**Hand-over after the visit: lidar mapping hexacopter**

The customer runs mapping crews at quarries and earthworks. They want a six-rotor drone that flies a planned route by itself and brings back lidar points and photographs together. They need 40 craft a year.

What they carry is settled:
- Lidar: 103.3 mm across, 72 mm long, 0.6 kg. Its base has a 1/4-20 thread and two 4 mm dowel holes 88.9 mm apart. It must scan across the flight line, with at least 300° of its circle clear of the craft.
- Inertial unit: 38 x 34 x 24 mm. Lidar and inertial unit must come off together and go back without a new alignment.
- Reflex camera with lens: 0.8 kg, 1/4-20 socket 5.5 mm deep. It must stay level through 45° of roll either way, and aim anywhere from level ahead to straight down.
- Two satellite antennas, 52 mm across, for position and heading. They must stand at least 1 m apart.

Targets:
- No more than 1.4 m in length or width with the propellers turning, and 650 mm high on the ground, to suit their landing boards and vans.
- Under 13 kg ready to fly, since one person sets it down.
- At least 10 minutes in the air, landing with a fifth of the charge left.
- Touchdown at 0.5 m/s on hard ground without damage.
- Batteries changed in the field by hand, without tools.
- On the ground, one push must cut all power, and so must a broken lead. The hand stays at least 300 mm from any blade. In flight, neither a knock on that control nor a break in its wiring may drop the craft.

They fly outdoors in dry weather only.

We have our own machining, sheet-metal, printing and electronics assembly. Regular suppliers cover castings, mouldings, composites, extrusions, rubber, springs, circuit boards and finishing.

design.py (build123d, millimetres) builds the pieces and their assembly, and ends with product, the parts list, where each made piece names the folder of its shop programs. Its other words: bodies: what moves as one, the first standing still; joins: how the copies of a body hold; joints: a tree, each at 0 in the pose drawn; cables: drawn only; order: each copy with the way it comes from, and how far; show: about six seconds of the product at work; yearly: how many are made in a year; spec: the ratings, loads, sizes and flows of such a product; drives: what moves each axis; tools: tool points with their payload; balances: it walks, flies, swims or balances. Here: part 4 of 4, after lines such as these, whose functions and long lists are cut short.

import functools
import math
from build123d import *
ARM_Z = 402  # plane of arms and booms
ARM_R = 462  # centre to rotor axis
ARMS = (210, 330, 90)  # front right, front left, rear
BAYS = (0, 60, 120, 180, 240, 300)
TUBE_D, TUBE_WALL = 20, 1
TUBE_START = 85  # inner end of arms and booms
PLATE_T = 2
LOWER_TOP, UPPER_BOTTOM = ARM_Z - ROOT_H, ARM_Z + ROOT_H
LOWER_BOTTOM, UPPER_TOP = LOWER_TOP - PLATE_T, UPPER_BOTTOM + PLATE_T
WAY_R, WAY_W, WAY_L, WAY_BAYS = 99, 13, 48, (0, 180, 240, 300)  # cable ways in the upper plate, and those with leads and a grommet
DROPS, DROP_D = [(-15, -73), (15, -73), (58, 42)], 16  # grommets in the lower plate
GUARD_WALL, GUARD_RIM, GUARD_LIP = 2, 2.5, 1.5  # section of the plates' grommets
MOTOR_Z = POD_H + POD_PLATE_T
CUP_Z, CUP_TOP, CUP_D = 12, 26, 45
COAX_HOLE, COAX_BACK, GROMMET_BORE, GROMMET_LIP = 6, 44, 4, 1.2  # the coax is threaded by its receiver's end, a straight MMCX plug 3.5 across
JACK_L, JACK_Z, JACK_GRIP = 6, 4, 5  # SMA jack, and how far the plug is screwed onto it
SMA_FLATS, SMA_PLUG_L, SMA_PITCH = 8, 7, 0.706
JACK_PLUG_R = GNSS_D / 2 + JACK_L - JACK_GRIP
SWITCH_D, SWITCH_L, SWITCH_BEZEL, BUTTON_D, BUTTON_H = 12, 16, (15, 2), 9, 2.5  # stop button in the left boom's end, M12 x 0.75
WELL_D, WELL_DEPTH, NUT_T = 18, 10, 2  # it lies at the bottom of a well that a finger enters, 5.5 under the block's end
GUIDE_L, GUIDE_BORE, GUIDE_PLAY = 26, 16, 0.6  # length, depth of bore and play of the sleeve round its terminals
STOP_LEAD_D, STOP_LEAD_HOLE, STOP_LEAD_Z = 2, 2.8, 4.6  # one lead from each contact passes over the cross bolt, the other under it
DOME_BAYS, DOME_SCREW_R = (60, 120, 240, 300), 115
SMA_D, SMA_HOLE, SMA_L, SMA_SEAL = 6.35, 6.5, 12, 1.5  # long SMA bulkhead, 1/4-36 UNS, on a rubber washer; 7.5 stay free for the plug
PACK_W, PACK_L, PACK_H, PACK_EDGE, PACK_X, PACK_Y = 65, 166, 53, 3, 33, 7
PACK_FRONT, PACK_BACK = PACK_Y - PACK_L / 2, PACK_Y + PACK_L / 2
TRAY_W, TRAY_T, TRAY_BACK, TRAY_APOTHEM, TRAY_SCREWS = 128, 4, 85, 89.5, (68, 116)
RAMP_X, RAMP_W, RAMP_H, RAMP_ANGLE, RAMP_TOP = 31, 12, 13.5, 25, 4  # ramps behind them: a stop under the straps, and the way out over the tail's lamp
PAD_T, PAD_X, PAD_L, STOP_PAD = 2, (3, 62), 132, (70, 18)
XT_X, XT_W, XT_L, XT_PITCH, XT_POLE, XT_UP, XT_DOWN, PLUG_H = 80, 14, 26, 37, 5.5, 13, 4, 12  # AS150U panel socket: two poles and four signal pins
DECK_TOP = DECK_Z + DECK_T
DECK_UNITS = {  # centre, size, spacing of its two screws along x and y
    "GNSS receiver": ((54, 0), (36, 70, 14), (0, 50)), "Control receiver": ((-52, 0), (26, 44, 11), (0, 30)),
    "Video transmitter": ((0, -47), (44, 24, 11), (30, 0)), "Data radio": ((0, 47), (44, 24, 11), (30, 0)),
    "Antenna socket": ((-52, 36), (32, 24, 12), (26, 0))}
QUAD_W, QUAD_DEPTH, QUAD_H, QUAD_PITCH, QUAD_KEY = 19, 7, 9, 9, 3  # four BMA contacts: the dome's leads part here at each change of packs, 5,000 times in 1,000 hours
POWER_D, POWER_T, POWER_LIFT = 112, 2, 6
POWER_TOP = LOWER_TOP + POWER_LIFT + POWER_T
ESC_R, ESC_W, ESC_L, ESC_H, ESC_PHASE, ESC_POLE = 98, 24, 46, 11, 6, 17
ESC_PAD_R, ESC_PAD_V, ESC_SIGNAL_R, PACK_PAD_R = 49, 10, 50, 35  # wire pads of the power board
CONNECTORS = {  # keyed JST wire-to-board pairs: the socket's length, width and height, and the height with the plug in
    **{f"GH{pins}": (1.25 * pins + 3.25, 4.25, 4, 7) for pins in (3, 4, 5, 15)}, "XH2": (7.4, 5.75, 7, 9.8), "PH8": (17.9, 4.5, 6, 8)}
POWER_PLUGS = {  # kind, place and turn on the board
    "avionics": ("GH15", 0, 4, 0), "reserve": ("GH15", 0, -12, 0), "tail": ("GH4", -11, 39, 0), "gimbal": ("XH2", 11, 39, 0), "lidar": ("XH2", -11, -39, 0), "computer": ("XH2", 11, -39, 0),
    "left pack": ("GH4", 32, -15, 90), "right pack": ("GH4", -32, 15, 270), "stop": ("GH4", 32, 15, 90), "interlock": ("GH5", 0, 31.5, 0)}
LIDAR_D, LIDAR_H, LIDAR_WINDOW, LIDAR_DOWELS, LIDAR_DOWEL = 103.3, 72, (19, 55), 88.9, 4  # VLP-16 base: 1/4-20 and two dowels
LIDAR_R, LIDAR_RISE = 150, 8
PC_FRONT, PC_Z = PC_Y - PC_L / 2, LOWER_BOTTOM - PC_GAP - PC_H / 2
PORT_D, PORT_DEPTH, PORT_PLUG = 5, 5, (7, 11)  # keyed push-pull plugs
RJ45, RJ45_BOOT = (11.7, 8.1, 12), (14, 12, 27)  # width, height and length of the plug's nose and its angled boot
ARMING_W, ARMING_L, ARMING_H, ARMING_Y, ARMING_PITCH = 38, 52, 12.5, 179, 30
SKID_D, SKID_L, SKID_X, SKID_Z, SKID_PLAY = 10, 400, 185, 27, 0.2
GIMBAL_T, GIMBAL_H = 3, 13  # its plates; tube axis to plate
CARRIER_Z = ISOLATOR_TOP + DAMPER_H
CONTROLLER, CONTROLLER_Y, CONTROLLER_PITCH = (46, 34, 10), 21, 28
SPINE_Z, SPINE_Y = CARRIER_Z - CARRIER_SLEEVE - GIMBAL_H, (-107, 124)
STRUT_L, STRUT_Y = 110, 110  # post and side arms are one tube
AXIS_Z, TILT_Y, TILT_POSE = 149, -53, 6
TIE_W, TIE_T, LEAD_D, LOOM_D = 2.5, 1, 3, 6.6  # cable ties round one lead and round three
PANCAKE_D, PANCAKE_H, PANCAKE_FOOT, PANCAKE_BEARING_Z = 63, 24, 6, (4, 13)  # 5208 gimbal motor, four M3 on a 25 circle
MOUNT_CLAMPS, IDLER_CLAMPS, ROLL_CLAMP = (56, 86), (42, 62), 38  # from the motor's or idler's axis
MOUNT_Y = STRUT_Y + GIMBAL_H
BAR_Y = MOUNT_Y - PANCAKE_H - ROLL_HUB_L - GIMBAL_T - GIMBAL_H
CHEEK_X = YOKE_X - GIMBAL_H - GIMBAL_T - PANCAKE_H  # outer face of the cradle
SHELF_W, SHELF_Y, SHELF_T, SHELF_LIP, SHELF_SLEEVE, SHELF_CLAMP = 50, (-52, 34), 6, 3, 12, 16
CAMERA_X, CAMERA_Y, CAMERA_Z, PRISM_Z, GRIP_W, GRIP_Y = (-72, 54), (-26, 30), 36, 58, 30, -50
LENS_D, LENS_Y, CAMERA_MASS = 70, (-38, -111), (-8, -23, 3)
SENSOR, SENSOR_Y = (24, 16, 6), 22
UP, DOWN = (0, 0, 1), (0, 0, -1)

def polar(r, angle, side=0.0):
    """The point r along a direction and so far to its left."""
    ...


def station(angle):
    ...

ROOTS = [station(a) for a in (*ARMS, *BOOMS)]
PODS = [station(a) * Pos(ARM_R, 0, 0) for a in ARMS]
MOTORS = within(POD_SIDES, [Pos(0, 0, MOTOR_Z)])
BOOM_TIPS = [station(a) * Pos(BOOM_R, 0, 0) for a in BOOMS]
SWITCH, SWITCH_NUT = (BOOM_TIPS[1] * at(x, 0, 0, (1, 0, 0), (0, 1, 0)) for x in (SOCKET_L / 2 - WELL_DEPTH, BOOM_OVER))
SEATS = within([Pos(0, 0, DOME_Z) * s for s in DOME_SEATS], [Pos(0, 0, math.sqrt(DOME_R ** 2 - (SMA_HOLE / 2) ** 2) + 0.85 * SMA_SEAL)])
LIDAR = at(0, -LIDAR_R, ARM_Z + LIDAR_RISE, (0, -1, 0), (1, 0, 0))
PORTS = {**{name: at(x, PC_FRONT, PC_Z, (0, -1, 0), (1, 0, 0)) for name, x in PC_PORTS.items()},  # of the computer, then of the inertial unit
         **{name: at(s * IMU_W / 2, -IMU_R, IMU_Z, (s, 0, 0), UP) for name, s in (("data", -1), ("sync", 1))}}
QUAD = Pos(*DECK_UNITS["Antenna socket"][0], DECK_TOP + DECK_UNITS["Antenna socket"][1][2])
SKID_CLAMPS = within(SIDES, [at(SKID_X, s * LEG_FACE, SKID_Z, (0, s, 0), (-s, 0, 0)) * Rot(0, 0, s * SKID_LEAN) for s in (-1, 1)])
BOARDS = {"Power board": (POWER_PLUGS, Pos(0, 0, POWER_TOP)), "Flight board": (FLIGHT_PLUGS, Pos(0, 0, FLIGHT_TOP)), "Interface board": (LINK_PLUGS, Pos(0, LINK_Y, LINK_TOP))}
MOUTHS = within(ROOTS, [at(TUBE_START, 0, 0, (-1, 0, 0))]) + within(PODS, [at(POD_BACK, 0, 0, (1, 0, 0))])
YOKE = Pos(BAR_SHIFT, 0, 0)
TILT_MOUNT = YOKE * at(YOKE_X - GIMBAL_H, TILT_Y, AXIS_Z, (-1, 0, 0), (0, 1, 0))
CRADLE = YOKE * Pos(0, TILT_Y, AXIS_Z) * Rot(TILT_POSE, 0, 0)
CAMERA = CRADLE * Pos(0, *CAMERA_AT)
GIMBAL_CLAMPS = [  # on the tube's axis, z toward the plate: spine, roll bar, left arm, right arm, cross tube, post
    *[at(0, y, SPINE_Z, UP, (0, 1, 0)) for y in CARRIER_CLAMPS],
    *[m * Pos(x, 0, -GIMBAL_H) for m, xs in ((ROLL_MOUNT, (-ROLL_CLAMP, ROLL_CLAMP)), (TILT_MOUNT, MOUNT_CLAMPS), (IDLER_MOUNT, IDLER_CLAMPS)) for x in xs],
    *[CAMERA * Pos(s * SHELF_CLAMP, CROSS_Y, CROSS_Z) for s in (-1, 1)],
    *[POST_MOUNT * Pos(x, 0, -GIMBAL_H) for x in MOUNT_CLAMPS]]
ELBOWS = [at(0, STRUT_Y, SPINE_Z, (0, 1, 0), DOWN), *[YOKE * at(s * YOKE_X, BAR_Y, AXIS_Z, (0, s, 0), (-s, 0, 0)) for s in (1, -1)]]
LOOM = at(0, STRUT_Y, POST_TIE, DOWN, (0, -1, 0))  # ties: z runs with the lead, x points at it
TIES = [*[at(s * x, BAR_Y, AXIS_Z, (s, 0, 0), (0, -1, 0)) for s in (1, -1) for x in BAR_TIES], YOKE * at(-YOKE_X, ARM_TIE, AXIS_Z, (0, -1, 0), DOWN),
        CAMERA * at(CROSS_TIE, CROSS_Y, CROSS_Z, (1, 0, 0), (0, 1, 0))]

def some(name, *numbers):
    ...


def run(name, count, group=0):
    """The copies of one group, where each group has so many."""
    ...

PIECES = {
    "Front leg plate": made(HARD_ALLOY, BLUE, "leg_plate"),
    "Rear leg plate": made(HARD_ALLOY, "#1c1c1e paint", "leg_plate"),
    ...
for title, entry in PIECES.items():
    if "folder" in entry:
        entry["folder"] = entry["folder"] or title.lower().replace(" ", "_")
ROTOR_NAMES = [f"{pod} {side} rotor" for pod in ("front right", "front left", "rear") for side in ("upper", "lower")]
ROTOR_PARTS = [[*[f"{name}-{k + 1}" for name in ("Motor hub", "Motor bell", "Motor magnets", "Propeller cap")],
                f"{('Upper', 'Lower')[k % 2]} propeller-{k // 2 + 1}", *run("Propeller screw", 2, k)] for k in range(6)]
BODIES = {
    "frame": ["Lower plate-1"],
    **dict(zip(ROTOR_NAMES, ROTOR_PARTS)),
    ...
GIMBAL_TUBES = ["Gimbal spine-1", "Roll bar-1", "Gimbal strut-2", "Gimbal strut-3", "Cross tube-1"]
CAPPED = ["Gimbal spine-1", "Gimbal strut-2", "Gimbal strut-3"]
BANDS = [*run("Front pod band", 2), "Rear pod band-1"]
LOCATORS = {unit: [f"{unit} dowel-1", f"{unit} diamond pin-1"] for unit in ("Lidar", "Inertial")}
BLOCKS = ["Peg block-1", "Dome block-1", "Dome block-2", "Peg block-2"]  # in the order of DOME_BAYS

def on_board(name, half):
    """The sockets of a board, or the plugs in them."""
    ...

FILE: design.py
# Every screw without a lock nut gets medium thread locker, but the dome's and the camera's.
JOINS = [
    *[[half, name, "clamp"] for k, name in enumerate(GIMBAL_TUBES) for half in run("Gimbal clamp", 2, k) + run("Tapped clamp", 2, k)],
    *[[half, "Gimbal strut-1", "clamp"] for half in run("Cage clamp", 2) + run("Tapped clamp", 2, 5)],
    ["Roll outer ring-1", "Roll cage-1", "press"], ["Roll inner ring-1", "Roll hub-1", "press"],
    *[[pin, clamp, "press"] for pin, clamp in zip(run("Pilot dowel", 10), run("Root clamp", 10))],
    *[[f"Root dowel-{k + 1}", f"Root saddle-{2 * k + 1}", "press"] for k in range(5)],
    *[[f"Pod dowel-{k + 1}", f"Pod saddle-{k + 1}", "press"] for k in range(3)],
    *[[insert, band, "press"] for k, band in enumerate(BANDS) for insert in run("Band insert", 2, k)],  # knurled and melted in
    *[[pin, "Lidar bracket-1", "press"] for pins in LOCATORS.values() for pin in pins],
    *[[plug, "Computer-1", "press"] for plug in (*run("Port plug", 4), "Ethernet plug-1")],  # latched plugs
    *[[plug, "Inertial unit-1", "press"] for plug in some("Port plug", 5, 6)], ["Antenna plug-1", "Antenna socket-1", "press"],  # latched plugs
    *[[esc, "Lower plate-1", "glue"] for esc in run("Speed controller", 6)],  # heat-conducting tape, which peels off
    *[[pad, "Battery tray-1", "glue"] for pad in (*run("Battery pad", 2), "Stop pad-1")],
    *[[insert, "Battery tray-1", "press"] for insert in run("Tray insert", 4)],  # knurled and melted in
    *[[strap, held, "tie"] for strap in run("Battery strap", 2) for held in ("Upper plate-1", *run("Battery", 2))],  # hook and loop, opened by hand
    *[[f"Battery plug-{k}", f"Battery socket-{k}", "press"] for k in (1, 2)],  # sprung contacts, pulled by hand
    *[[socket, f"{board}-1", "solder"] for board in BOARDS for socket in on_board(board, "socket")],
    *[[plug, socket, "press"] for board in BOARDS for plug, socket in zip(on_board(board, "plug"), on_board(board, "socket"))],  # latched plugs
    *[[f"Grommet-{k}", f"Boom tube-{k}", "snap"] for k in (1, 2)],
    *[[grommet, "Lower plate-1", "snap"] for grommet in run("Plate grommet", 3)],
    *[[grommet, "Upper plate-1", "snap"] for grommet in run("Way grommet", 4)],
    *[[bush, name, "glue"] for bush, name in zip(run("Tube bush", 8), run("Arm tube", 3) + run("Boom tube", 2) + run("Arm tube", 3))],
    *[[insert, f"Side wall-{k + 1}", "press"] for k in range(6) for insert in run("Wall insert", 2, k)],  # knurled and melted in
    *[[tie, name, "tie"] for tie, name in zip(["Loom tie-1", *run("Cable tie", 6)], ["Gimbal strut-1", *["Roll bar-1"] * 4, "Gimbal strut-3", "Cross tube-1"])],
    *[[cap, name, "press"] for k, name in enumerate(CAPPED) for cap in run("Tube cap", 2, k)],
    *[[block, "Dome-1", "glue"] for block in BLOCKS],
    *[[insert, block, "press"] for insert, block in zip(run("Dome insert", 4), BLOCKS)],  # knurled and melted in
    *[[piece, f"Skid-{k + 1}", how] for name, how in (("Skid clamp", "clamp"), ("Skid cap", "glue")) for k in (0, 1) for piece in run(name, 2, k)],
    *[[rivet, plate, "snap"] for k, plate in enumerate(("Front leg plate-1", "Rear leg plate-1", "Rear leg plate-2", "Front leg plate-2")) for rivet in run("Web rivet", 2, k)],
    *[[damper, plate, "snap"] for damper in run("Damper", 8) for plate in ("Isolator plate-1", "Carrier plate-1")],
    ["Elbow-1", "Gimbal spine-1", "clamp"], ["Elbow-2", "Gimbal strut-2", "clamp"], ["Elbow-3", "Gimbal strut-3", "clamp"],
    ["Elbow-1", "Gimbal strut-1", "glue"], ["Elbow-2", "Roll bar-1", "glue"], ["Elbow-3", "Roll bar-1", "glue"],
    *[[plug, "Cross tube-1", "glue"] for plug in run("Tube plug", 2)],
    ["Camera sensor-1", "Camera shelf-1", "glue"],  # double-sided tape
]


def point(place, p=(0, 0, 0)):
    return [round(v, 3) for v in (place * Pos(p)).position]


def heading(place, v=UP):
    return [round(c, 5) for c in ((place * Pos(v)).position - place.position).normalized()]


JOINTS = [
    *[{"name": name, "type": "hinge", "on": "frame", "moves": name, "at": point(m), "axis": heading(m)} for name, m in zip(ROTOR_NAMES, MOTORS)],
    {"name": "lidar spin", "type": "hinge", "on": "frame", "moves": "lidar head", "at": point(LIDAR), "axis": heading(LIDAR)},
    {"name": "gimbal roll", "type": "hinge", "on": "frame", "moves": "yoke", "at": [0, MOUNT_Y - PANCAKE_H, AXIS_Z], "axis": [0, 1, 0], "range": [-45, 45]},
    {"name": "gimbal tilt", "type": "hinge", "on": "yoke", "moves": "cradle", "at": point(CRADLE, (CHEEK_X, 0, 0)), "axis": [1, 0, 0], "range": [-90 - TILT_POSE, 90 - TILT_POSE]},
]
DRIVES = [  # all direct; a rotor motor gives 0.024 N m an ampere, 25 A all day and 40 A at the peak, and turns 6,500 rpm under its propeller
    # A gimbal motor has no reserve over its 0.3 N m: its controller gives 1.5 A at most.
    *[{"joint": name, "by": [f"Motor stator-{k + 1}", f"Motor magnets-{k + 1}"], "rated": 0.6, "peak": 0.95, "speed": 39000} for k, name in enumerate(ROTOR_NAMES)],
    {"joint": "lidar spin", "by": ["Lidar stator-1", "Lidar magnets-1"], "rated": 0.02, "peak": 0.05, "speed": 7200},
    *[{"joint": name, "by": [f"Gimbal motor stator-{k}", f"Gimbal motor magnets-{k}"], "rated": 0.3, "peak": 0.3, "speed": 120} for k, name in ((1, "gimbal roll"), (2, "gimbal tilt"))],
]

# ---- Order of assembly
AFT, FORE, LEFT, RIGHT = (0, 1, 0), (0, -1, 0), (1, 0, 0), (-1, 0, 0)


def put(copies, way=None, travel=20, **more):
    step = {"put": [copies] if isinstance(copies, str) else list(copies), **more}
    return {**step, "from": list(way), "travel": travel} if way else step


def aside(name, *steps):
    return {"group": name, "steps": list(steps)}


def board_steps(name, screws):
    """A board gets its sockets, is screwed down, and takes its plugs."""
    return aside(name, put(f"{name}-1"), put(on_board(name, "socket"), UP)), put(f"@{name}", UP), put(screws, UP), put(on_board(name, "plug"), UP, 10)


def motor_steps(k):
    out = heading(MOTORS[k])
    parts = [f"Motor {part}-{k + 1}" for part in ("base", "stator", "windings", "bell", "magnets", "hub")] + run("Motor bearing", 2, k)
    return aside(f"motor {k + 1}", put(f"Motor plate-{k + 1}"), put(parts, out), put(run("Motor screw", 4, k), heading(MOTORS[k], DOWN)))


def dowelled(half, pin, way):
    """A dowel is pressed into a clamp half on the bench, flush or to its hole's end; then the half is set down."""
    return aside(half, put(half), put(pin, way)), put(f"@{half}", UP)


def station_steps(k, tube):
    """The lower plate lies on a jig with a rest for each tube's outer end. A station is bolted before the next is begun."""
    return (*[step for n in (2 * k + 1, 2 * k + 2) for step in dowelled(f"Root clamp-{n}", f"Pilot dowel-{n}", DOWN)], put(tube, UP, 40),
            *dowelled(f"Root saddle-{2 * k + 1}", f"Root dowel-{k + 1}", UP), put(f"Root saddle-{2 * k + 2}", UP), put(run("Root bolt", 4, k), DOWN, 30))


def arm_steps(k):
    halves = run("Pod clamp", 3, k)
    bushes = [put(f"Tube bush-{n + 1}", heading(MOUTHS[n]), 8) for n in (k, k + 5)]
    return aside(f"arm {k + 1}", put(f"@motor {2 * k + 2}"), put(halves[1:], UP), put(f"Arm tube-{k + 1}", UP), *bushes, *dowelled(f"Pod saddle-{k + 1}", f"Pod dowel-{k + 1}", UP),
                 put(halves[0], UP), put(f"@motor {2 * k + 1}", UP), put(run("Pod bolt", 4, k), UP, 50), put(run("Pod nut", 4, k), DOWN, 12))


def boom_steps(k):
    tip = BOOM_TIPS[k]
    switch = aside("switch", put("Switch block-1"), put(["Arming switch-1", "Arming button-1"], heading(tip, LEFT)), put("Switch nut-1", heading(tip, RIGHT), 45),
                   put("Lead guide-1", heading(tip, RIGHT), 45))
    return aside(f"boom {k + 1}", put(f"Boom tube-{k + 1}"), put(f"Grommet-{k + 1}", UP), put(f"Tube bush-{k + 4}", heading(MOUTHS[k + 3]), 8),
                 *[switch] * k, put(("Antenna block-1", "@switch")[k], heading(tip, LEFT), 45), put(f"Boom bolt-{k + 1}", heading(tip, AFT), 40),
                 put(f"Boom nut-{k + 1}", heading(tip, FORE)), put(f"GNSS antenna-{k + 1}", UP), put(run("Antenna sleeve", 2, k), DOWN), put(run("Antenna screw", 2, k), DOWN, 45),
                 put(f"GNSS plug-{k + 1}", heading(tip, RIGHT), 10))


def wall_steps(k):
    """A side wall slides in between the closed plates."""
    keeper = [put(f"Retaining washer-{n + 1}", DOWN) for n, bay in enumerate(DOME_BAYS) if bay == BAYS[k]]
    return (aside(f"wall {k + 1}", put(f"Side wall-{k + 1}"), put(run("Wall insert", 2, k), DOWN), *keeper),
            put(f"@wall {k + 1}", path=[[*polar(13, BAYS[k]), 0], [0, 0, 45]]), put(run("Wall screw", 2, k), DOWN))


def leg_steps(k):
    """The left leg; the right one is the same, turned round."""
    near, far = (FORE, AFT) if k == 0 else (AFT, FORE)
    first, second = [f"{name} leg plate-{k + 1}" for name in (("Front", "Rear") if k == 0 else ("Rear", "Front"))]
    screws, clamps, caps = run("Leg screw", 6, k), run("Skid clamp", 2, k), run("Skid cap", 2, k)
    steps = [put(first), put(run("Leg spacer", 3, k), far), put(screws[:3], near), put([f"Leg web-{k + 1}", f"Leg cover-{k + 1}"], far), put(second, far), put(screws[3:], far),
             put(run("Web rivet", 2, 2 * k), near), put(run("Web rivet", 2, 2 * k + 1), far), put(f"Skid-{k + 1}", far, SKID_L)]
    for n, way in enumerate((near, far)):
        seat = SKID_CLAMPS[2 * k + n]
        steps += [put(clamps[n], way, SKID_L / 2), put(f"Skid bolt-{2 * k + n + 1}", heading(seat, LEFT)), put(f"Skid nut-{2 * k + n + 1}", heading(seat, RIGHT)), put(caps[n], way, 25)]
    return aside(f"leg {k + 1}", *steps)


def pancake(k):
    return [f"Gimbal motor {part}-{k + 1}" for part in ("base", "stator", "windings", "encoder", "bell", "magnets")] + run("Gimbal motor bearing", 2, k)


def saddles(k):
    """The two tapped clamps of a gimbal tube go onto their plate."""
    way = heading(GIMBAL_CLAMPS[2 * k], DOWN)
    return put(run("Tapped clamp", 2, k), way), put(run("Mount screw", 4, min(k - 1, 3)), heading(GIMBAL_CLAMPS[2 * k]))


def capped(k):
    way = heading(GIMBAL_CLAMPS[2 * k], DOWN)
    return put(run("Gimbal clamp", 2, k), way), put(run("Pinch screw", 4, k), way)


def pinched(k, what):
    """The tube is laid into them, and the caps are screwed down."""
    return put(what, heading(GIMBAL_CLAMPS[2 * k], DOWN), 30), *capped(k)


SHELF_UP, SHELF_DOWN = heading(CRADLE), heading(CRADLE, DOWN)
GIMBAL_STEPS = [
    aside("cradle",
          put("Camera shelf-1"), put("Camera sensor-1", SHELF_DOWN), put(run("Shelf sleeve", 4), SHELF_DOWN), put(run("Tapped clamp", 2, 4), SHELF_DOWN),
          put(run("Shelf bolt", 4), SHELF_UP, 25), aside("cross", put("Cross tube-1"), put("Tube plug-1", LEFT), put("Tube plug-2", RIGHT)), *pinched(4, "@cross"),
          aside("tilt drive", put("Gimbal motor plate-2"), *saddles(2), put(pancake(1), RIGHT), put(run("Stator screw", 4, 1), LEFT), put("Cradle cheek-1", RIGHT),
                put(run("Bell screw", 4), RIGHT)),
          put("@tilt drive", LEFT), put(run("Plug screw", 2), LEFT),
          aside("idler", put("Idler housing-1"), put(["Idler outer ring-1", "Idler inner ring-1"], RIGHT), put("Idler plate-1", RIGHT), put(run("Housing screw", 4), RIGHT), *saddles(3),
                put("Idler axle-1", LEFT), put("Axle washer-1", RIGHT), put("Axle end screw-1", RIGHT), put("Cradle cheek-2", LEFT), put(run("Axle screw", 4), LEFT)),
          put("@idler", RIGHT), put(run("Plug screw", 2, 1), RIGHT), *pinched(2, "Gimbal strut-2")),
    aside("roll drive",
          put("Gimbal motor plate-1"), *saddles(5), put(pancake(0), FORE), put(run("Stator screw", 4), AFT),
          aside("post", put("Gimbal strut-1"), put("Elbow-1", UP, 30)), put("@post", FORE, 30), put(run("Cage clamp", 2), FORE),
          aside("cage", put("Roll cage-1"), put(["Roll outer ring-1", "Roll inner ring-1"], FORE), put("Roll hub-1", AFT)),
          put("@cage", FORE), put(run("Cage bolt", 4), FORE, 30),  # the hub's spigot centres the cage before its bolts are tightened
          aside("roll plate", put("Roll plate-1"), *saddles(1)), put("@roll plate", FORE), put(run("Hub screw", 4), FORE, 25),
          aside("bar", put("Roll bar-1"), put("Elbow-2", LEFT, 30), put("Elbow-3", RIGHT, 30)), *pinched(1, "@bar")),
    aside("gimbal",
          put("Carrier plate-1"), put("Gimbal controller-1", UP), put(run("Controller screw", 2), DOWN), put(run("Damper", 8), DOWN), put("Isolator plate-1", DOWN),
          put(run("Carrier sleeve", 4), DOWN, 25), put(run("Tapped clamp", 2), DOWN), put(run("Carrier bolt", 4), UP, 35), *pinched(0, "Gimbal spine-1"),
          put("@roll drive", AFT, 40), put("Elbow screw-1", heading(ELBOWS[0], AFT)),
          # One side arm goes in at a time. The idler's clamps are tightened last, where the freely turning cradle has put them.
          put("@cradle", FORE, 40), put("Elbow screw-2", heading(ELBOWS[1], AFT)), put("Gimbal strut-3", AFT, STRUT_L), put("Elbow screw-3", heading(ELBOWS[2], AFT)), *capped(3),
          put(some("Tube cap", 1, 3, 5), FORE), put(some("Tube cap", 2, 4, 6), AFT),
          put(["Camera-1", "Lens-1", "Lens glass-1"], heading(CRADLE, FORE), 100), put("Camera washer-1", SHELF_DOWN), put("Camera screw-1", SHELF_DOWN),
          put(["Loom tie-1", *run("Cable tie", 6)], in_place="tied")),
]
ORDER = [
    put("Lower plate-1"), put(run("Plate grommet", 3), UP),
    put(run("Leg bracket", 2), DOWN), put(run("Bracket bolt", 8), UP), put(run("Bracket nut", 8), DOWN),
    put(run("Hanger", 4), DOWN), put(run("Hanger screw", 4), UP),
    put(run("Computer standoff", 4), DOWN), put(run("Computer screw", 4), UP),
    put(run("Power standoff", 4), UP), put(run("Power nut", 4), DOWN), *board_steps("Power board", run("Power screw", 4)), put(run("Speed controller", 6), UP),
    *[step for k in range(3) for step in (motor_steps(2 * k), motor_steps(2 * k + 1), arm_steps(k), *station_steps(k, f"@arm {k + 1}"))],
    *[step for k in range(2) for step in (boom_steps(k), *station_steps(3 + k, f"@boom {k + 1}"))],
    # The battery sockets' leads were soldered into the power board on the bench. The sockets stand on them until the upper plate comes down over them.
    put(run("Battery socket", 2), UP),
    aside("top", put("Upper plate-1"), put(run("Way grommet", 4), UP),
          aside("tray", put("Battery tray-1"), put(run("Tray insert", 4), DOWN), put(run("Battery pad", 2), UP), put("Stop pad-1", AFT)), put("@tray", UP), put(run("Tray screw", 4), DOWN),
          put("Arming unit-1", UP), put(run("Arming screw", 2), DOWN), put(run("Interface standoff", 4), UP), put(run("Interface screw", 4), DOWN)),
    put("@top", UP, 60), put(run("Top screw", 16), UP), put(run("Socket screw", 4), UP), put(run("Post stud", 4), UP), put(run("Deck post", 4), UP),
    *board_steps("Interface board", run("Interface screw", 4, 1)),
    aside("lidar", put("Lidar bracket-1"), put(LOCATORS["Lidar"], FORE), put([f"Lidar {part}-1" for part in ("base", "window", "cap", "stator", "magnets", "head")], FORE),
          put("Lidar screw-1", AFT), put(LOCATORS["Inertial"], DOWN), put("Inertial unit-1", DOWN), put(run("Inertial screw", 2), DOWN, 35)),
    put("@lidar", FORE, 70), put(run("Nose screw", 4), DOWN), put(some("Top screw", 17, 18), UP),
    *[step for k in range(6) for step in wall_steps(k)],
    put("Computer-1", DOWN, 70), put(run("Computer screw", 4, 1), DOWN), put("Ethernet plug-1", FORE, RJ45[2] + 1),
    *[put(f"Port plug-{k + 1}", heading(port), 8) for k, port in enumerate(PORTS.values())],
    *GIMBAL_STEPS, put("@gimbal", DOWN, 60), put(run("Hanger screw", 4, 1), DOWN, 15),
    *[step for k, way in enumerate((LEFT, RIGHT)) for step in (leg_steps(k), put(f"@leg {k + 1}", way, 80))],
    *[step for k, (x, y) in enumerate(((1, 1), (1, -1), (-1, -1), (-1, 1))) for step in (
        put(run("Leg bolt", 3, k), (0, -y, 0)), put(run("Leg nut", 3, k), path=[[0, 8 * y, 0], [80 * x, 0, 0]]))],
    aside("deck", put("Deck-1"), put([f"{name}-1" for name in DECK_UNITS], UP), put(run("Unit screw", 10), DOWN), put(run("Soft mount", 4), UP), put(run("Soft mount screw", 4), DOWN),
          *board_steps("Flight board", run("Flight screw", 4))),
    put("@deck", UP), put(run("Deck screw", 4), UP),
    put(run("Battery", 2), path=[[0, 0, RAMP_H - TRAY_T - PAD_T + 0.5], [0, PACK_L, 0]]),  # the packs slide in from behind, over the ramps and under the deck
    put(run("Battery strap", 2), in_place="threaded"), *[put(f"Battery plug-{k}", path=[[0, 0, 10], [40 * x, 0, 0]]) for k, x in ((1, 1), (2, -1))], put("Antenna plug-1", UP),
    aside("dome", put("Dome-1"),
          *[step for k, block in enumerate(BLOCKS, 1) for step in (
              aside(f"block {k}", put(block), put(f"Dome insert-{k}", DOWN)), put(f"@block {k}", DOWN, 30))],
          *[step for k, parts in enumerate((["Whip antenna-1"], ["Whip antenna-2"], ["Antenna foot-1", "Video antenna-1", "Antenna ball-1"],
                                           ["Antenna foot-2", "Data antenna-1", "Antenna ball-2"]))
            for step in (put(f"Antenna washer-{k + 1}", heading(SEATS[k])), put(parts, heading(SEATS[k])), put(f"Antenna nut-{k + 1}", heading(SEATS[k], DOWN)))]),
    put("@dome", UP, 140), put(run("Dome screw", 4), DOWN, 50),
    *[step for k, (band, pod) in enumerate(zip(BANDS, PODS)) for step in (
        aside(band, put(band), put(run("Band insert", 2, k), UP)), put(f"@{band}", heading(pod, LEFT), 45), put(run("Band screw", 2, k), UP))],
    *[put(piece, heading(m)) for m, parts in zip(MOTORS, ROTOR_PARTS) for piece in (parts[4], parts[3], parts[5:])],
]

# ---- Cables
WORLD, FRAME, GIMBAL = Location(), Pos(0, 0, ARM_Z), Pos(0, 0, AXIS_Z)
PHASE_D, PHASE_STEP, PHASE_Z, PHASE_TURN = 2.7, 3, 3.9, 14  # 16 AWG


def along(place, *stops, body="frame"):
    return [[body, point(place, p), heading(place, v)] for p, v in stops]


def cable(d, finish, *ways):
    return {"d": d, "finish": f"{finish} rubber", "through": [stop for way in ways for stop in way]}


def plug_at(board, name, way=UP):
    plugs, top = BOARDS[f"{board} board"]
    kind, x, y, _ = plugs[name]
    return along(top * Pos(x, y, 0), ((0, 0, CONNECTORS[kind][3]), way))


def port_at(name, way=DOWN):
    return along(PORTS[name], ((0, 0, PORT_PLUG[1]), way))


def by_way(bay, side, way):
    """Through a cable way of the upper plate."""
    return along(Rot(0, 0, bay), ((WAY_R, side, UPPER_TOP - PLATE_T / 2), way))


def by_drop(k, x=0, y=0):
    """Down through a grommet of the lower plate. A lead is threaded by its small JST plug."""
    return along(Pos(*DROPS[k], 0), ((x, y, LOWER_TOP + GUARD_LIP), DOWN), ((x, y, LOWER_BOTTOM), DOWN))


def phase_wire(arm, side, step):
    """From a motor round the tube's end, down the arm, and round the inner clamp to the speed controller in the next bay."""
    y, z, out, back, loop = side * step, side * PHASE_Z, ARM_R + 21.5, TUBE_START - 2, (MOTOR_Z + 5.5 - PHASE_Z) / 2
    pad, r = LOWER_TOP + ESC_H + PHASE_D / 2 - ARM_Z, PHASE_TURN - step
    turn = [((back - polar(r, a)[1], side * (PHASE_TURN - polar(r, a)[0]), z + (pad - z) * a / 300), (-polar(1, a)[0], side * polar(1, a)[1], 0)) for a in (60, 120)]
    return cable(PHASE_D, "black",
                 along(station(arm), ((out, y, z + 2 * side * loop), LEFT), ((out + loop, y, z + side * loop), (0, 0, -side)), ((out, y, z), RIGHT), ((back, y, z), RIGHT), *turn),
                 along(station(arm + 30 * side), ((ESC_R, -y * ESC_PHASE / PHASE_STEP, pad), (1, 0.4 * side, 0))))


def esc_leads(bay):
    start, z = ESC_R - ESC_W / 2, LOWER_TOP + ESC_H / 2
    return [cable(d, colour, along(Rot(0, 0, bay), ((start, s * ESC_POLE, z), RIGHT), ((POWER_D / 2 + 4, s * (ESC_PAD_V + 1), POWER_TOP + 3), RIGHT),
                                   ((r, s * ESC_PAD_V, POWER_TOP + d / 2), (-1, 0, -0.2))))
            for s, d, colour, r in ((1, 3.4, "red", ESC_PAD_R), (-1, 3.4, "black", ESC_PAD_R), (0, 1.6, "white", ESC_SIGNAL_R))]


def battery_leads(side):
    """Two poles and the signal lead, from a pack's rear end to its plug, and from the socket to the power board; side is 1 on the left."""
    edge, y, top, low = PACK_X + PACK_W / 2, PACK_BACK - 9, UPPER_TOP + XT_UP + PLUG_H, UPPER_BOTTOM - XT_DOWN
    poles = [(s * XT_POLE, "red" if s == side else "black", z) for s, z in ((1, top + 16.5), (-1, top + 24))]
    return [*[lead for pole, colour, z in poles for lead in (
        cable(5, colour, along(WORLD, ((side * edge, y, z), (side, 0, 0)), ((side * (edge + 16), y - 16, z), FORE), ((side * XT_X, pole + z - top, z), FORE), ((side * XT_X, pole, top), DOWN))),
        cable(5, colour, along(WORLD, ((side * XT_X, pole, low), DOWN), ((side * (XT_X - 16), pole, low - 16), (-side, 0, 0)), ((side * PACK_PAD_R, pole, POWER_TOP + 2.5), (-side, 0, -0.2)))))],
        cable(2.4, "grey", along(WORLD, ((side * edge, y, top + 9), (side, 0, 0)), ((side * (XT_X + 5), y - 20, top + 9), FORE), ((side * (XT_X + 5), 9, top + 9), FORE),
                                 ((side * (XT_X + 5), 0, top), DOWN))),
        cable(2.4, "grey", along(WORLD, ((side * XT_X, -side * 11, low), DOWN), ((side * (XT_X - 9), -side * 12, low - 8), (-side, -side * 0.1, 0))),
              along(FRAME, ((side * 41, -side * 15, 8), (-side, 0, 0))), plug_at("Power", "left pack" if side > 0 else "right pack", DOWN))]


def gnss_coax(k, *to_receiver):
    s, out = (1, -1)[k], JACK_PLUG_R + SMA_PLUG_L
    return cable(2.5, "white",
                 along(BOOM_TIPS[k], ((-out, 0, CUP_TOP + JACK_Z), RIGHT), ((-COAX_BACK, 0, CUP_TOP - 6), DOWN), ((-COAX_BACK, 0, 8), DOWN), ((-COAX_BACK - 9, 0, -1), RIGHT)),
                 along(ROOTS[3 + k], ((TUBE_START - 2, 0, 0), RIGHT), ((TUBE_START - 15, s * 13, 2), (0, s, 0.1))),
                 along(FRAME, ((-s * 88, 19, 5), (-s, 0, 0.1))), by_way(90 + s * 90, -s * 19, UP), along(FRAME, *to_receiver))

def stop_lead(s):
    """Two cores from one contact of the stop button, through the lead guide and down the left boom; s is 1 for the upper lead."""
    _, x, y, _ = POWER_PLUGS["stop"]
    return cable(STOP_LEAD_D, "red", along(SWITCH, ((0, s * STOP_LEAD_Z, -SWITCH_L), DOWN)), along(SWITCH_NUT, ((0, s * STOP_LEAD_Z, -NUT_T - GUIDE_L), DOWN)),
                 along(BOOM_TIPS[1], ((-COAX_BACK, 5, 2 + 1.5 * s), RIGHT)),
                 along(ROOTS[4], ((TUBE_START, 5, 2 + 1.5 * s), RIGHT), ((68, 0, 8 + 1.3 * s), (-1, -0.5, 0.1)), ((47, -9 + s, 9 + 1.3 * s), (-1, 0.1, 0))),
                 along(WORLD, ((x, y + 1.25 * s, POWER_TOP + CONNECTORS["GH4"][3]), DOWN)))


def antenna_coax(k, corner, *stops):
    """From an antenna to its corner of the quad plug."""
    return cable(1.8, "brown", along(SEATS[k], ((0, 0, -SMA_L), DOWN)), along(FRAME, *stops), along(QUAD, ((*[c * QUAD_PITCH / 2 for c in corner], QUAD_H), DOWN)))


def coil(side, quarters):
    """Spare length under the dome's crown, so that the dome lifts until a hand reaches the quad plug."""
    return [((polar(22, a)[0] * side, (polar(22, a)[1] - 24) * side, 130 + a / 160), (*polar(side, a - 90), 0)) for a in range(0, -90 * quarters - 1, -90)]


def bight(side):
    """The same for a cloverleaf antenna: its spare length lies beyond the deck's edge."""
    stops = (((9, 68, 103), (1, 0, -0.3)), ((32, 71, 94), (1, 0.1, -0.3)), ((40, 76, 87), (0, 0.5, -1)), ((32, 80, 80), RIGHT), ((-32, 80, 80), RIGHT), ((-52, 67, 96), (-0.2, -1, 1)))
    return [((x, side * y, z), (u, side * v, w)) for (x, y, z), (u, v, w) in stops]


def pigtail(*stops):
    """From the quad socket to a radio."""
    return cable(1.8, "brown", along(Pos(0, 0, DECK_TOP), *stops))


def tied(k):
    """Where a lead runs through a cable tie."""
    return along(TIES[k], (((TUBE_D + LEAD_D) / 2, 0, 0), UP), body="cradle" if k == 5 else "yoke")


def down_the_post(x, beside, angle):
    """From the gimbal controller over the dampers' plates, and past the spine to its place in the loom tie."""
    u, v = polar((LOOM_D - LEAD_D) / 2, angle)
    return [*along(WORLD, ((x, CONTROLLER_BACK, CONTROLLER_Z + 1), AFT), ((0.7 * beside, 66, CONTROLLER_Z), (beside / 50, 1, -0.2)), ((beside, 84, SPINE_Z), DOWN)),
            *along(LOOM, (((TUBE_D + LOOM_D) / 2 + u, v, 0), UP))]


def deck_lead(plug, unit, x, y):
    start, top = plug_at("Flight", plug)[0][1], DECK_TOP + DECK_UNITS[unit][1][2]
    over = ((start[0] + x) / 2, (start[1] + y) / 2, start[2] + min(math.dist(start[:2], (x, y)) / 2.4, 11))
    return cable(2, "grey", along(WORLD, (start, UP), (over, (x - start[0], y - start[1], 0)), ((x, y, top), DOWN)))


GNSS_SIDE, GNSS_TOP = (DECK_TOP - ARM_Z + share * DECK_UNITS["GNSS receiver"][1][2] for share in (0.5, 1))
CONTROLLER_Z, CONTROLLER_BACK = CARRIER_Z + PLATE_T + CONTROLLER[2] / 2, CONTROLLER_Y + CONTROLLER[1] / 2
SENSOR_PORT = (-SENSOR[0] / 2, SENSOR_Y, -CAMERA_Z - SHELF_T - SENSOR[2] / 2)

# Rails
#   22.2 V (25.2 full): two smart packs in parallel, 10 AWG and AS150U, to the power board; 76 A in hover, 240 A for seconds.
#     Each pack has its own fuse and output switch, and reports its current and charge on CAN. The flight board lands the craft before they cut out.
#   5 V 1 A: a fused converter of its own on the power board, to the flight controller and the throttle buffer alone.
#     Two harnesses carry it and the six throttle signals side by side, so that either may come loose. A pin of each tells the controller that it is whole.
#   5 V 2 A: fused converter on the power board; a resettable fuse each to the GNSS receiver, control receiver, data radio, video transmitter and arming unit.
#     Through a diode it also backs the flight controller's supply.
#     Both harnesses carry the GNSS and control receivers' share, so that the craft still has its position and its pilot when it lands on one.
#   12 V 3 A: fused converter on the power board, to the computer (which feeds the inertial unit) and through the interface board's fuse to the lidar.
#   12 V 3 A: fused converter on the power board, to the gimbal controller. The camera runs on its own cell.
# Loads
#   Six rotor motors, 40 A peak: a 50 A speed controller each, three 16 AWG phase wires through the arm, 14 AWG supply leads, a pulse lead through the power board.
#   Roll and tilt motors with their encoders, 1.5 A: gimbal controller, one lead each. Camera sensor, trigger and video: the camera lead.
#   Lidar motor, encoder and emitters: its own driver, by the lidar cable to the interface board; Ethernet on to the computer.
#   Stop button: its two contacts lie in series, each on a lead of its own, in a loop that holds both packs' enable inputs low. The button latched in, a broken lead
#     or a loose plug opens both output switches, and all nine drives and every rail are dead. The dome comes off and goes on in that state, with the tail lamp dark.
#   Landed interlock: from lift-off to touch-down the flight controller bridges the loop on the power board by a train of pulses, so that no knock or broken lead drops the craft.
#     The bridge opens within 1 s of the last pulse. By the same lead the controller reads the loop, each contact and the bridge: on a fault it lands, or refuses to arm.
#   The pilot arms and stops the rotors from the transmitter. Lamp and compass of the arming unit: CAN, by the power board and the avionics harness.
# Survey data
#   The GNSS receiver's pulse and time message go through the interface board to both the lidar and the inertial unit.
#   The computer records both, and the receiver's position, heading and raw observations. Its lead to the flight board lets the data radio start and watch it.
#   The data radio and the video transmitter use channels at opposite ends of their band.
# The frame is open to its cooling air: the craft flies in dry weather.
CABLES = [
    *[phase_wire(arm, side, step) for arm in ARMS for side in (1, -1) for step in (-PHASE_STEP, 0, PHASE_STEP)],
    *[lead for bay in BAYS for lead in esc_leads(bay)],
    *[lead for side in (1, -1) for lead in battery_leads(side)],
    gnss_coax(0, ((-93, 19, 80), (0.2, 0, 1)), ((-62, 10, 115), (1, -0.1, 0.35)), ((0, 12, 119), LEFT), ((38, 18, 120), (1, 0.1, 0)), ((54, 20, GNSS_TOP), DOWN)),
    gnss_coax(1, ((93, 22, 78), (-0.2, 0, 1)), ((72, 24, GNSS_SIDE), RIGHT)),
    antenna_coax(0, (1, -1), *coil(1, 6), ((-39, 22, 124), (-0.6, 0.8, -0.2))),
    antenna_coax(1, (1, 1), *coil(-1, 7), ((-35, 34, 124), (-1, 0.5, -0.2))),
    antenna_coax(2, (-1, -1), *bight(-1), ((-56.5, -35, 108), AFT), ((-56.5, 4, 108), AFT), ((-56.5, 24.5, 119), AFT)),
    antenna_coax(3, (-1, 1), *bight(1)[:-1], ((-43, 64, 100), (0, -0.7, 1)), ((-50, 46, 118.5), (-0.75, -0.65, 0))),
    *[pigtail(((-68, 31 + s * 2, 5.5), RIGHT), ((-76 - s * 2, 22, 5.5), FORE), ((-65, 12 - s * 2, 5.5), LEFT)) for s in (-1, 1)],  # control receiver
    pigtail(((-36, 42, 4), LEFT), ((-22, 44, 4), LEFT)),  # data radio
    pigtail(((-36, 31, 4), LEFT), ((-29, 24, 4), FORE), ((-29, -38, 4), FORE), ((-22, -46, 4), LEFT)),  # video transmitter
    deck_lead("gnss", "GNSS receiver", 46, -9), deck_lead("radio", "Data radio", 8, 46), deck_lead("video", "Video transmitter", 0, -46), deck_lead("control", "Control receiver", -43, 16),
    cable(3.6, "black", plug_at("Power", "avionics"),  # avionics harness
          along(FRAME, ((-12, 1, 11), (-1, -0.3, 0)), ((-70, -16, 8), RIGHT), ((-87, -16, 6), RIGHT)), by_way(180, 16, UP),
          along(FRAME, ((-92, -10, 84), (0.25, 0, 1)), ((-62, -3, 117), (1, 0, 0.3)), ((-39, -1, 121.5), LEFT)), plug_at("Flight", "power", DOWN)),
    cable(3.6, "black", plug_at("Power", "reserve"),  # reserve harness, up the other side of the packs
          along(FRAME, ((12, -15, 10.5), (1, -0.3, 0)), ((38, -21, 10), LEFT), ((70, -18, 8), LEFT), ((87, -17, 6), LEFT)), by_way(0, -17, UP),
          along(FRAME, ((93, -17, 80), (-0.2, 0, 1)), ((70, -16, 113), (-1, 0, 0.5)), ((37, -16, 118.5), RIGHT), ((12, -13, 121), (-1, 0.1, 0))), plug_at("Flight", "reserve", DOWN)),
    cable(2.4, "black", along(WORLD, ((ARMING_W / 2, ARMING_Y - 16, UPPER_TOP + 5), LEFT)),  # arming unit
          along(FRAME, ((30, 160, 13), (0.1, -0.3, -1)), ((38, 143, 1), (0.5, -1, -0.1)), ((44, 126, 0), FORE), ((41.8, 114.4, 0), (-0.4, -0.9, 0)), ((20, 80, 8), (-0.75, -0.66, 0.1)),
                ((-5, 62, 9), (-0.7, -0.7, 0)), ((-11, 48, 8), FORE)), plug_at("Power", "tail", DOWN)),
    stop_lead(1), stop_lead(-1),
    cable(2.4, "grey", plug_at("Power", "interlock"),  # hold pulses and the stop loop's state
          along(FRAME, ((-7, 25, 8), (-0.6, -0.8, 0)), ((-18, 8, 4.5), (-0.5, -0.85, 0)), ((-32, -13, 6.5), (-0.8, -0.6, 0.1)), ((-60, -20, 9), RIGHT),
                ((-87, -20.5, 7), RIGHT)), by_way(180, 20, UP),
          along(FRAME, ((-92, -15, 84), (0.25, 0, 1)), ((-62, -14, 116), (1, -0.1, 0.3)), ((-26, -23, 121), (1, -0.3, 0))), plug_at("Flight", "interlock", DOWN)),
    cable(3, "red", plug_at("Power", "lidar"), along(FRAME, ((-17, -47, 11.5), (-0.6, -0.8, 0)), ((-38, -79, 7), (-0.55, -0.85, 0))), by_way(240, 6, UP),  # lidar supply
          along(FRAME, ((-41, -89, 40), (0.2, 0, 1)), ((-25, -89, 53), LEFT)), plug_at("Interface", "power", DOWN)),
    cable(3, "red", plug_at("Power", "computer"), along(FRAME, ((14, -51, 12.5), (0.3, -1, 0))), by_drop(1, 4, 0), port_at("supply")),  # computer supply
    cable(4, "blue", plug_at("Interface", "ethernet"), along(FRAME, ((-22, -102, 51), (-1, 0.4, 0)), ((-35, -95, 36), DOWN)), by_way(240, 16.5, DOWN),  # Ethernet
          along(FRAME, ((-25, -83.5, 1.5), (1, 1, -0.3))), by_drop(0), along(WORLD, ((*DROPS[0], PC_Z + RJ45_BOOT[1] / 2), DOWN))),
    cable(5, "dark grey", along(  # lidar cable
        FRAME, ((LIDAR_D / 2, -LIDAR_R - 10, LIDAR_RISE), LEFT), ((LIDAR_D / 2 + 17, -LIDAR_R + 7, 4), (0, 1, -0.1)), ((57, -126, 1), (-0.8, 0.6, -0.1)), ((44, -113, 0.5), (-0.5, 0.85, 0))),
        by_way(300, -15, UP), along(FRAME, ((38, -92, 38), UP), ((23, -90, 54), RIGHT)), plug_at("Interface", "lidar", DOWN)),
    cable(2.4, "grey", along(FRAME, ((44, -35, GNSS_SIDE), FORE), ((40, -62, 99), (-0.3, -1, 0)), ((32, -82, 92), (-0.6, -0.8, -0.7)), ((18, -97, 70), (-0.6, -0.6, -0.8))), plug_at("Interface", "timing", DOWN)),  # pulse and time message
    cable(2.4, "grey", plug_at("Interface", "sync"), along(FRAME, ((21, -108, 46), (1, 0.3, 0)), ((41, -99, 42), (0.8, 0.8, -0.5))), by_way(300, -6, DOWN),  # the same on to the inertial unit
          along(FRAME, ((30, -81, 4), (-1, 0.5, -0.2))), by_drop(1, 0, -4), along(FRAME, ((27, -83, -30), (1, -0.5, 0)), ((41, -101, -30.5), FORE)), port_at("sync")),
    cable(2.4, "grey", along(FRAME, ((62, -35, GNSS_SIDE), FORE), ((60, -63, 96), (-0.1, -1, -0.3)), ((56.5, -81.5, 70), DOWN)), by_way(300, 8, DOWN),  # GNSS receiver to computer
          along(FRAME, ((44, -73, 7), (-1, 0.5, -0.1)), ((24, -75, 5), (-1, 0, -0.3))), by_drop(1, 0.3, -0.5), port_at("gnss")),
    cable(2.4, "grey", plug_at("Flight", "computer"), along(FRAME, ((20, -35, 119.5), (0.7, -0.7, 0)), ((42, -64, 104), (0.4, -0.8, -0.7)), ((51, -84, 70), DOWN)),  # flight board to computer
          by_way(300, 2, DOWN), along(FRAME, ((38, -78, 8), (-1, 0.4, 0)), ((21, -74, 8), (-1, 0.1, -0.2))), by_drop(1, -3.5, 0), port_at("flight")),
    cable(3, "black", port_at("data", UP), along(FRAME, ((-42, -100, -31), AFT), ((-34, -80, -33), (0.5, 1, 0))), port_at("inertial")),  # inertial unit, with slack to draw its plugs
    cable(3, "red", plug_at("Power", "gimbal"), along(FRAME, ((22, 39, 12), LEFT), ((43, 41, 9), (1, 0.1, -0.2))), by_drop(2, -1.5, 1.5),  # gimbal supply, slack across the dampers
          along(FRAME, ((44, 38, -50), (-1, -0.3, -0.5))), along(WORLD, ((CONTROLLER[0] / 2, 32, CONTROLLER_Z), RIGHT))),
    cable(2.4, "grey", plug_at("Flight", "gimbal"), along(FRAME, ((37, 9, 118.5), LEFT), ((70, 11, 113), (1, 0, -0.5)), ((93, 13, 80), (0.2, 0, -1))),  # gimbal commands and video, slack likewise
          by_way(0, 14, DOWN), along(FRAME, ((89, 15, 8.5), RIGHT), ((68, 22, 8), (-0.6, 0.8, -0.1))), by_drop(2, 1.5, -2),
          along(FRAME, ((47, 33, -45), (-1, -0.5, -0.6))), along(WORLD, ((CONTROLLER[0] / 2, 22, CONTROLLER_Z), RIGHT))),
    cable(LEAD_D, "black", down_the_post(7, 21, -120),  # roll motor
          along(GIMBAL, ((14, 95, 98), (1, 0.1, -0.3)), ((28, 106, 72), (0, 0.4, -1)), ((18, MOUNT_Y - 3, 26), (-0.5, 0, -0.85)))),
    cable(LEAD_D, "black", down_the_post(0, 13, 0),  # tilt motor; it crosses the roll axis in a bow close to the axis
          along(GIMBAL, ((4, 76, 92), (0, -1, -0.4)), ((3, 42, 34), DOWN)), tied(0), along(WORLD, ((ROLL_CLAMP, BAR_Y - 15, AXIS_Z), LEFT), body="yoke"), tied(1),
          along(TILT_MOUNT, ((94, 0, 14), RIGHT), ((48, -14, 9), (-1, 0, -0.1)), ((28.5, -13.5, GIMBAL_T + 3), (-1, 0.4, 0)), body="yoke")),
    cable(LEAD_D, "black", down_the_post(-7, -14, 120),  # camera sensor, trigger and video; the same bow, and a hanging loop across the tilt axis
          along(GIMBAL, ((-4, 76, 92), (0, -1, -0.4)), ((-3, 42, 34), DOWN)), tied(2), along(WORLD, ((-ROLL_CLAMP, BAR_Y - 15, AXIS_Z), RIGHT), body="yoke"), tied(3),
          along(YOKE, ((-105, BAR_Y - 17, AXIS_Z - 10), (-1, -0.3, -0.2)), body="yoke"), tied(4), along(YOKE, ((-131, 15, AXIS_Z - 28), (0, 0.1, -1)), body="yoke"),
          along(CAMERA, ((-130, 40, -84), (0.2, -0.4, -1)), ((-114, 14, -98), (0.7, -1, 0.1)), ((-90, -6, -80), (1, -0.5, 0.7)), body="cradle"), tied(5),
          along(CAMERA, ((-36, 8, -54), (0.6, 1, 0.4)), (SENSOR_PORT, LEFT), body="cradle")),
    cable(2, "black", along(  # sensor to the camera's remote and video socket
        CAMERA, ((-SENSOR_PORT[0], *SENSOR_PORT[1:]), LEFT), ((54, 18, -44), LEFT), ((68, 12, -30), UP), ((CAMERA_X[1], 8, -16), RIGHT), body="cradle")),
]


def flying(turns, **gimbal):
    """All rotors at so many turns and the lidar at half as many; each rotor's axis points away from its pod, so the pairs counter-rotate."""
    return {"move": {**{name: 360 * turns for name in ROTOR_NAMES}, "lidar spin": 180 * turns, **{f"gimbal {k}": v for k, v in gimbal.items()}}, "seconds": 1.5, "steady": True}


product = {
    "name": "Lidar mapping hexacopter",
    "yearly": 40,
    "pieces": PIECES, "bodies": BODIES, "joins": JOINS, "joints": JOINTS, "drives": DRIVES, "order": ORDER, "cables": CABLES,
    "tools": [{"on": "Camera shelf-1", "at": point(CAMERA, CAMERA_MASS), "payload_kg": 0.8}],  # camera and lens, at their centre of mass
    "balances": True,
    "show": [flying(3, roll=0, tilt=84), flying(6, roll=25, tilt=60), flying(9, roll=-25, tilt=-20), flying(12, roll=0, tilt=0)],
    "spec": {"grams": 10500, "volts": 22.2, "watts": 1700,
             "loads": [{"on": "Motor plate-1", "newtons": 85, "way": [0, 0, 1]},  # full thrust of a pair of rotors; the three arms are alike
                       {"on": "Skid-1", "newtons": 160, "way": [0, 0, 1], "at": [SKID_X, 0, SKID_Z]},  # one leg's share of a landing at 3 g
                       {"on": "Camera shelf-1", "newtons": 48, "way": [0, 0, -1]}]},  # the payload, cradle and yoke in that landing
}
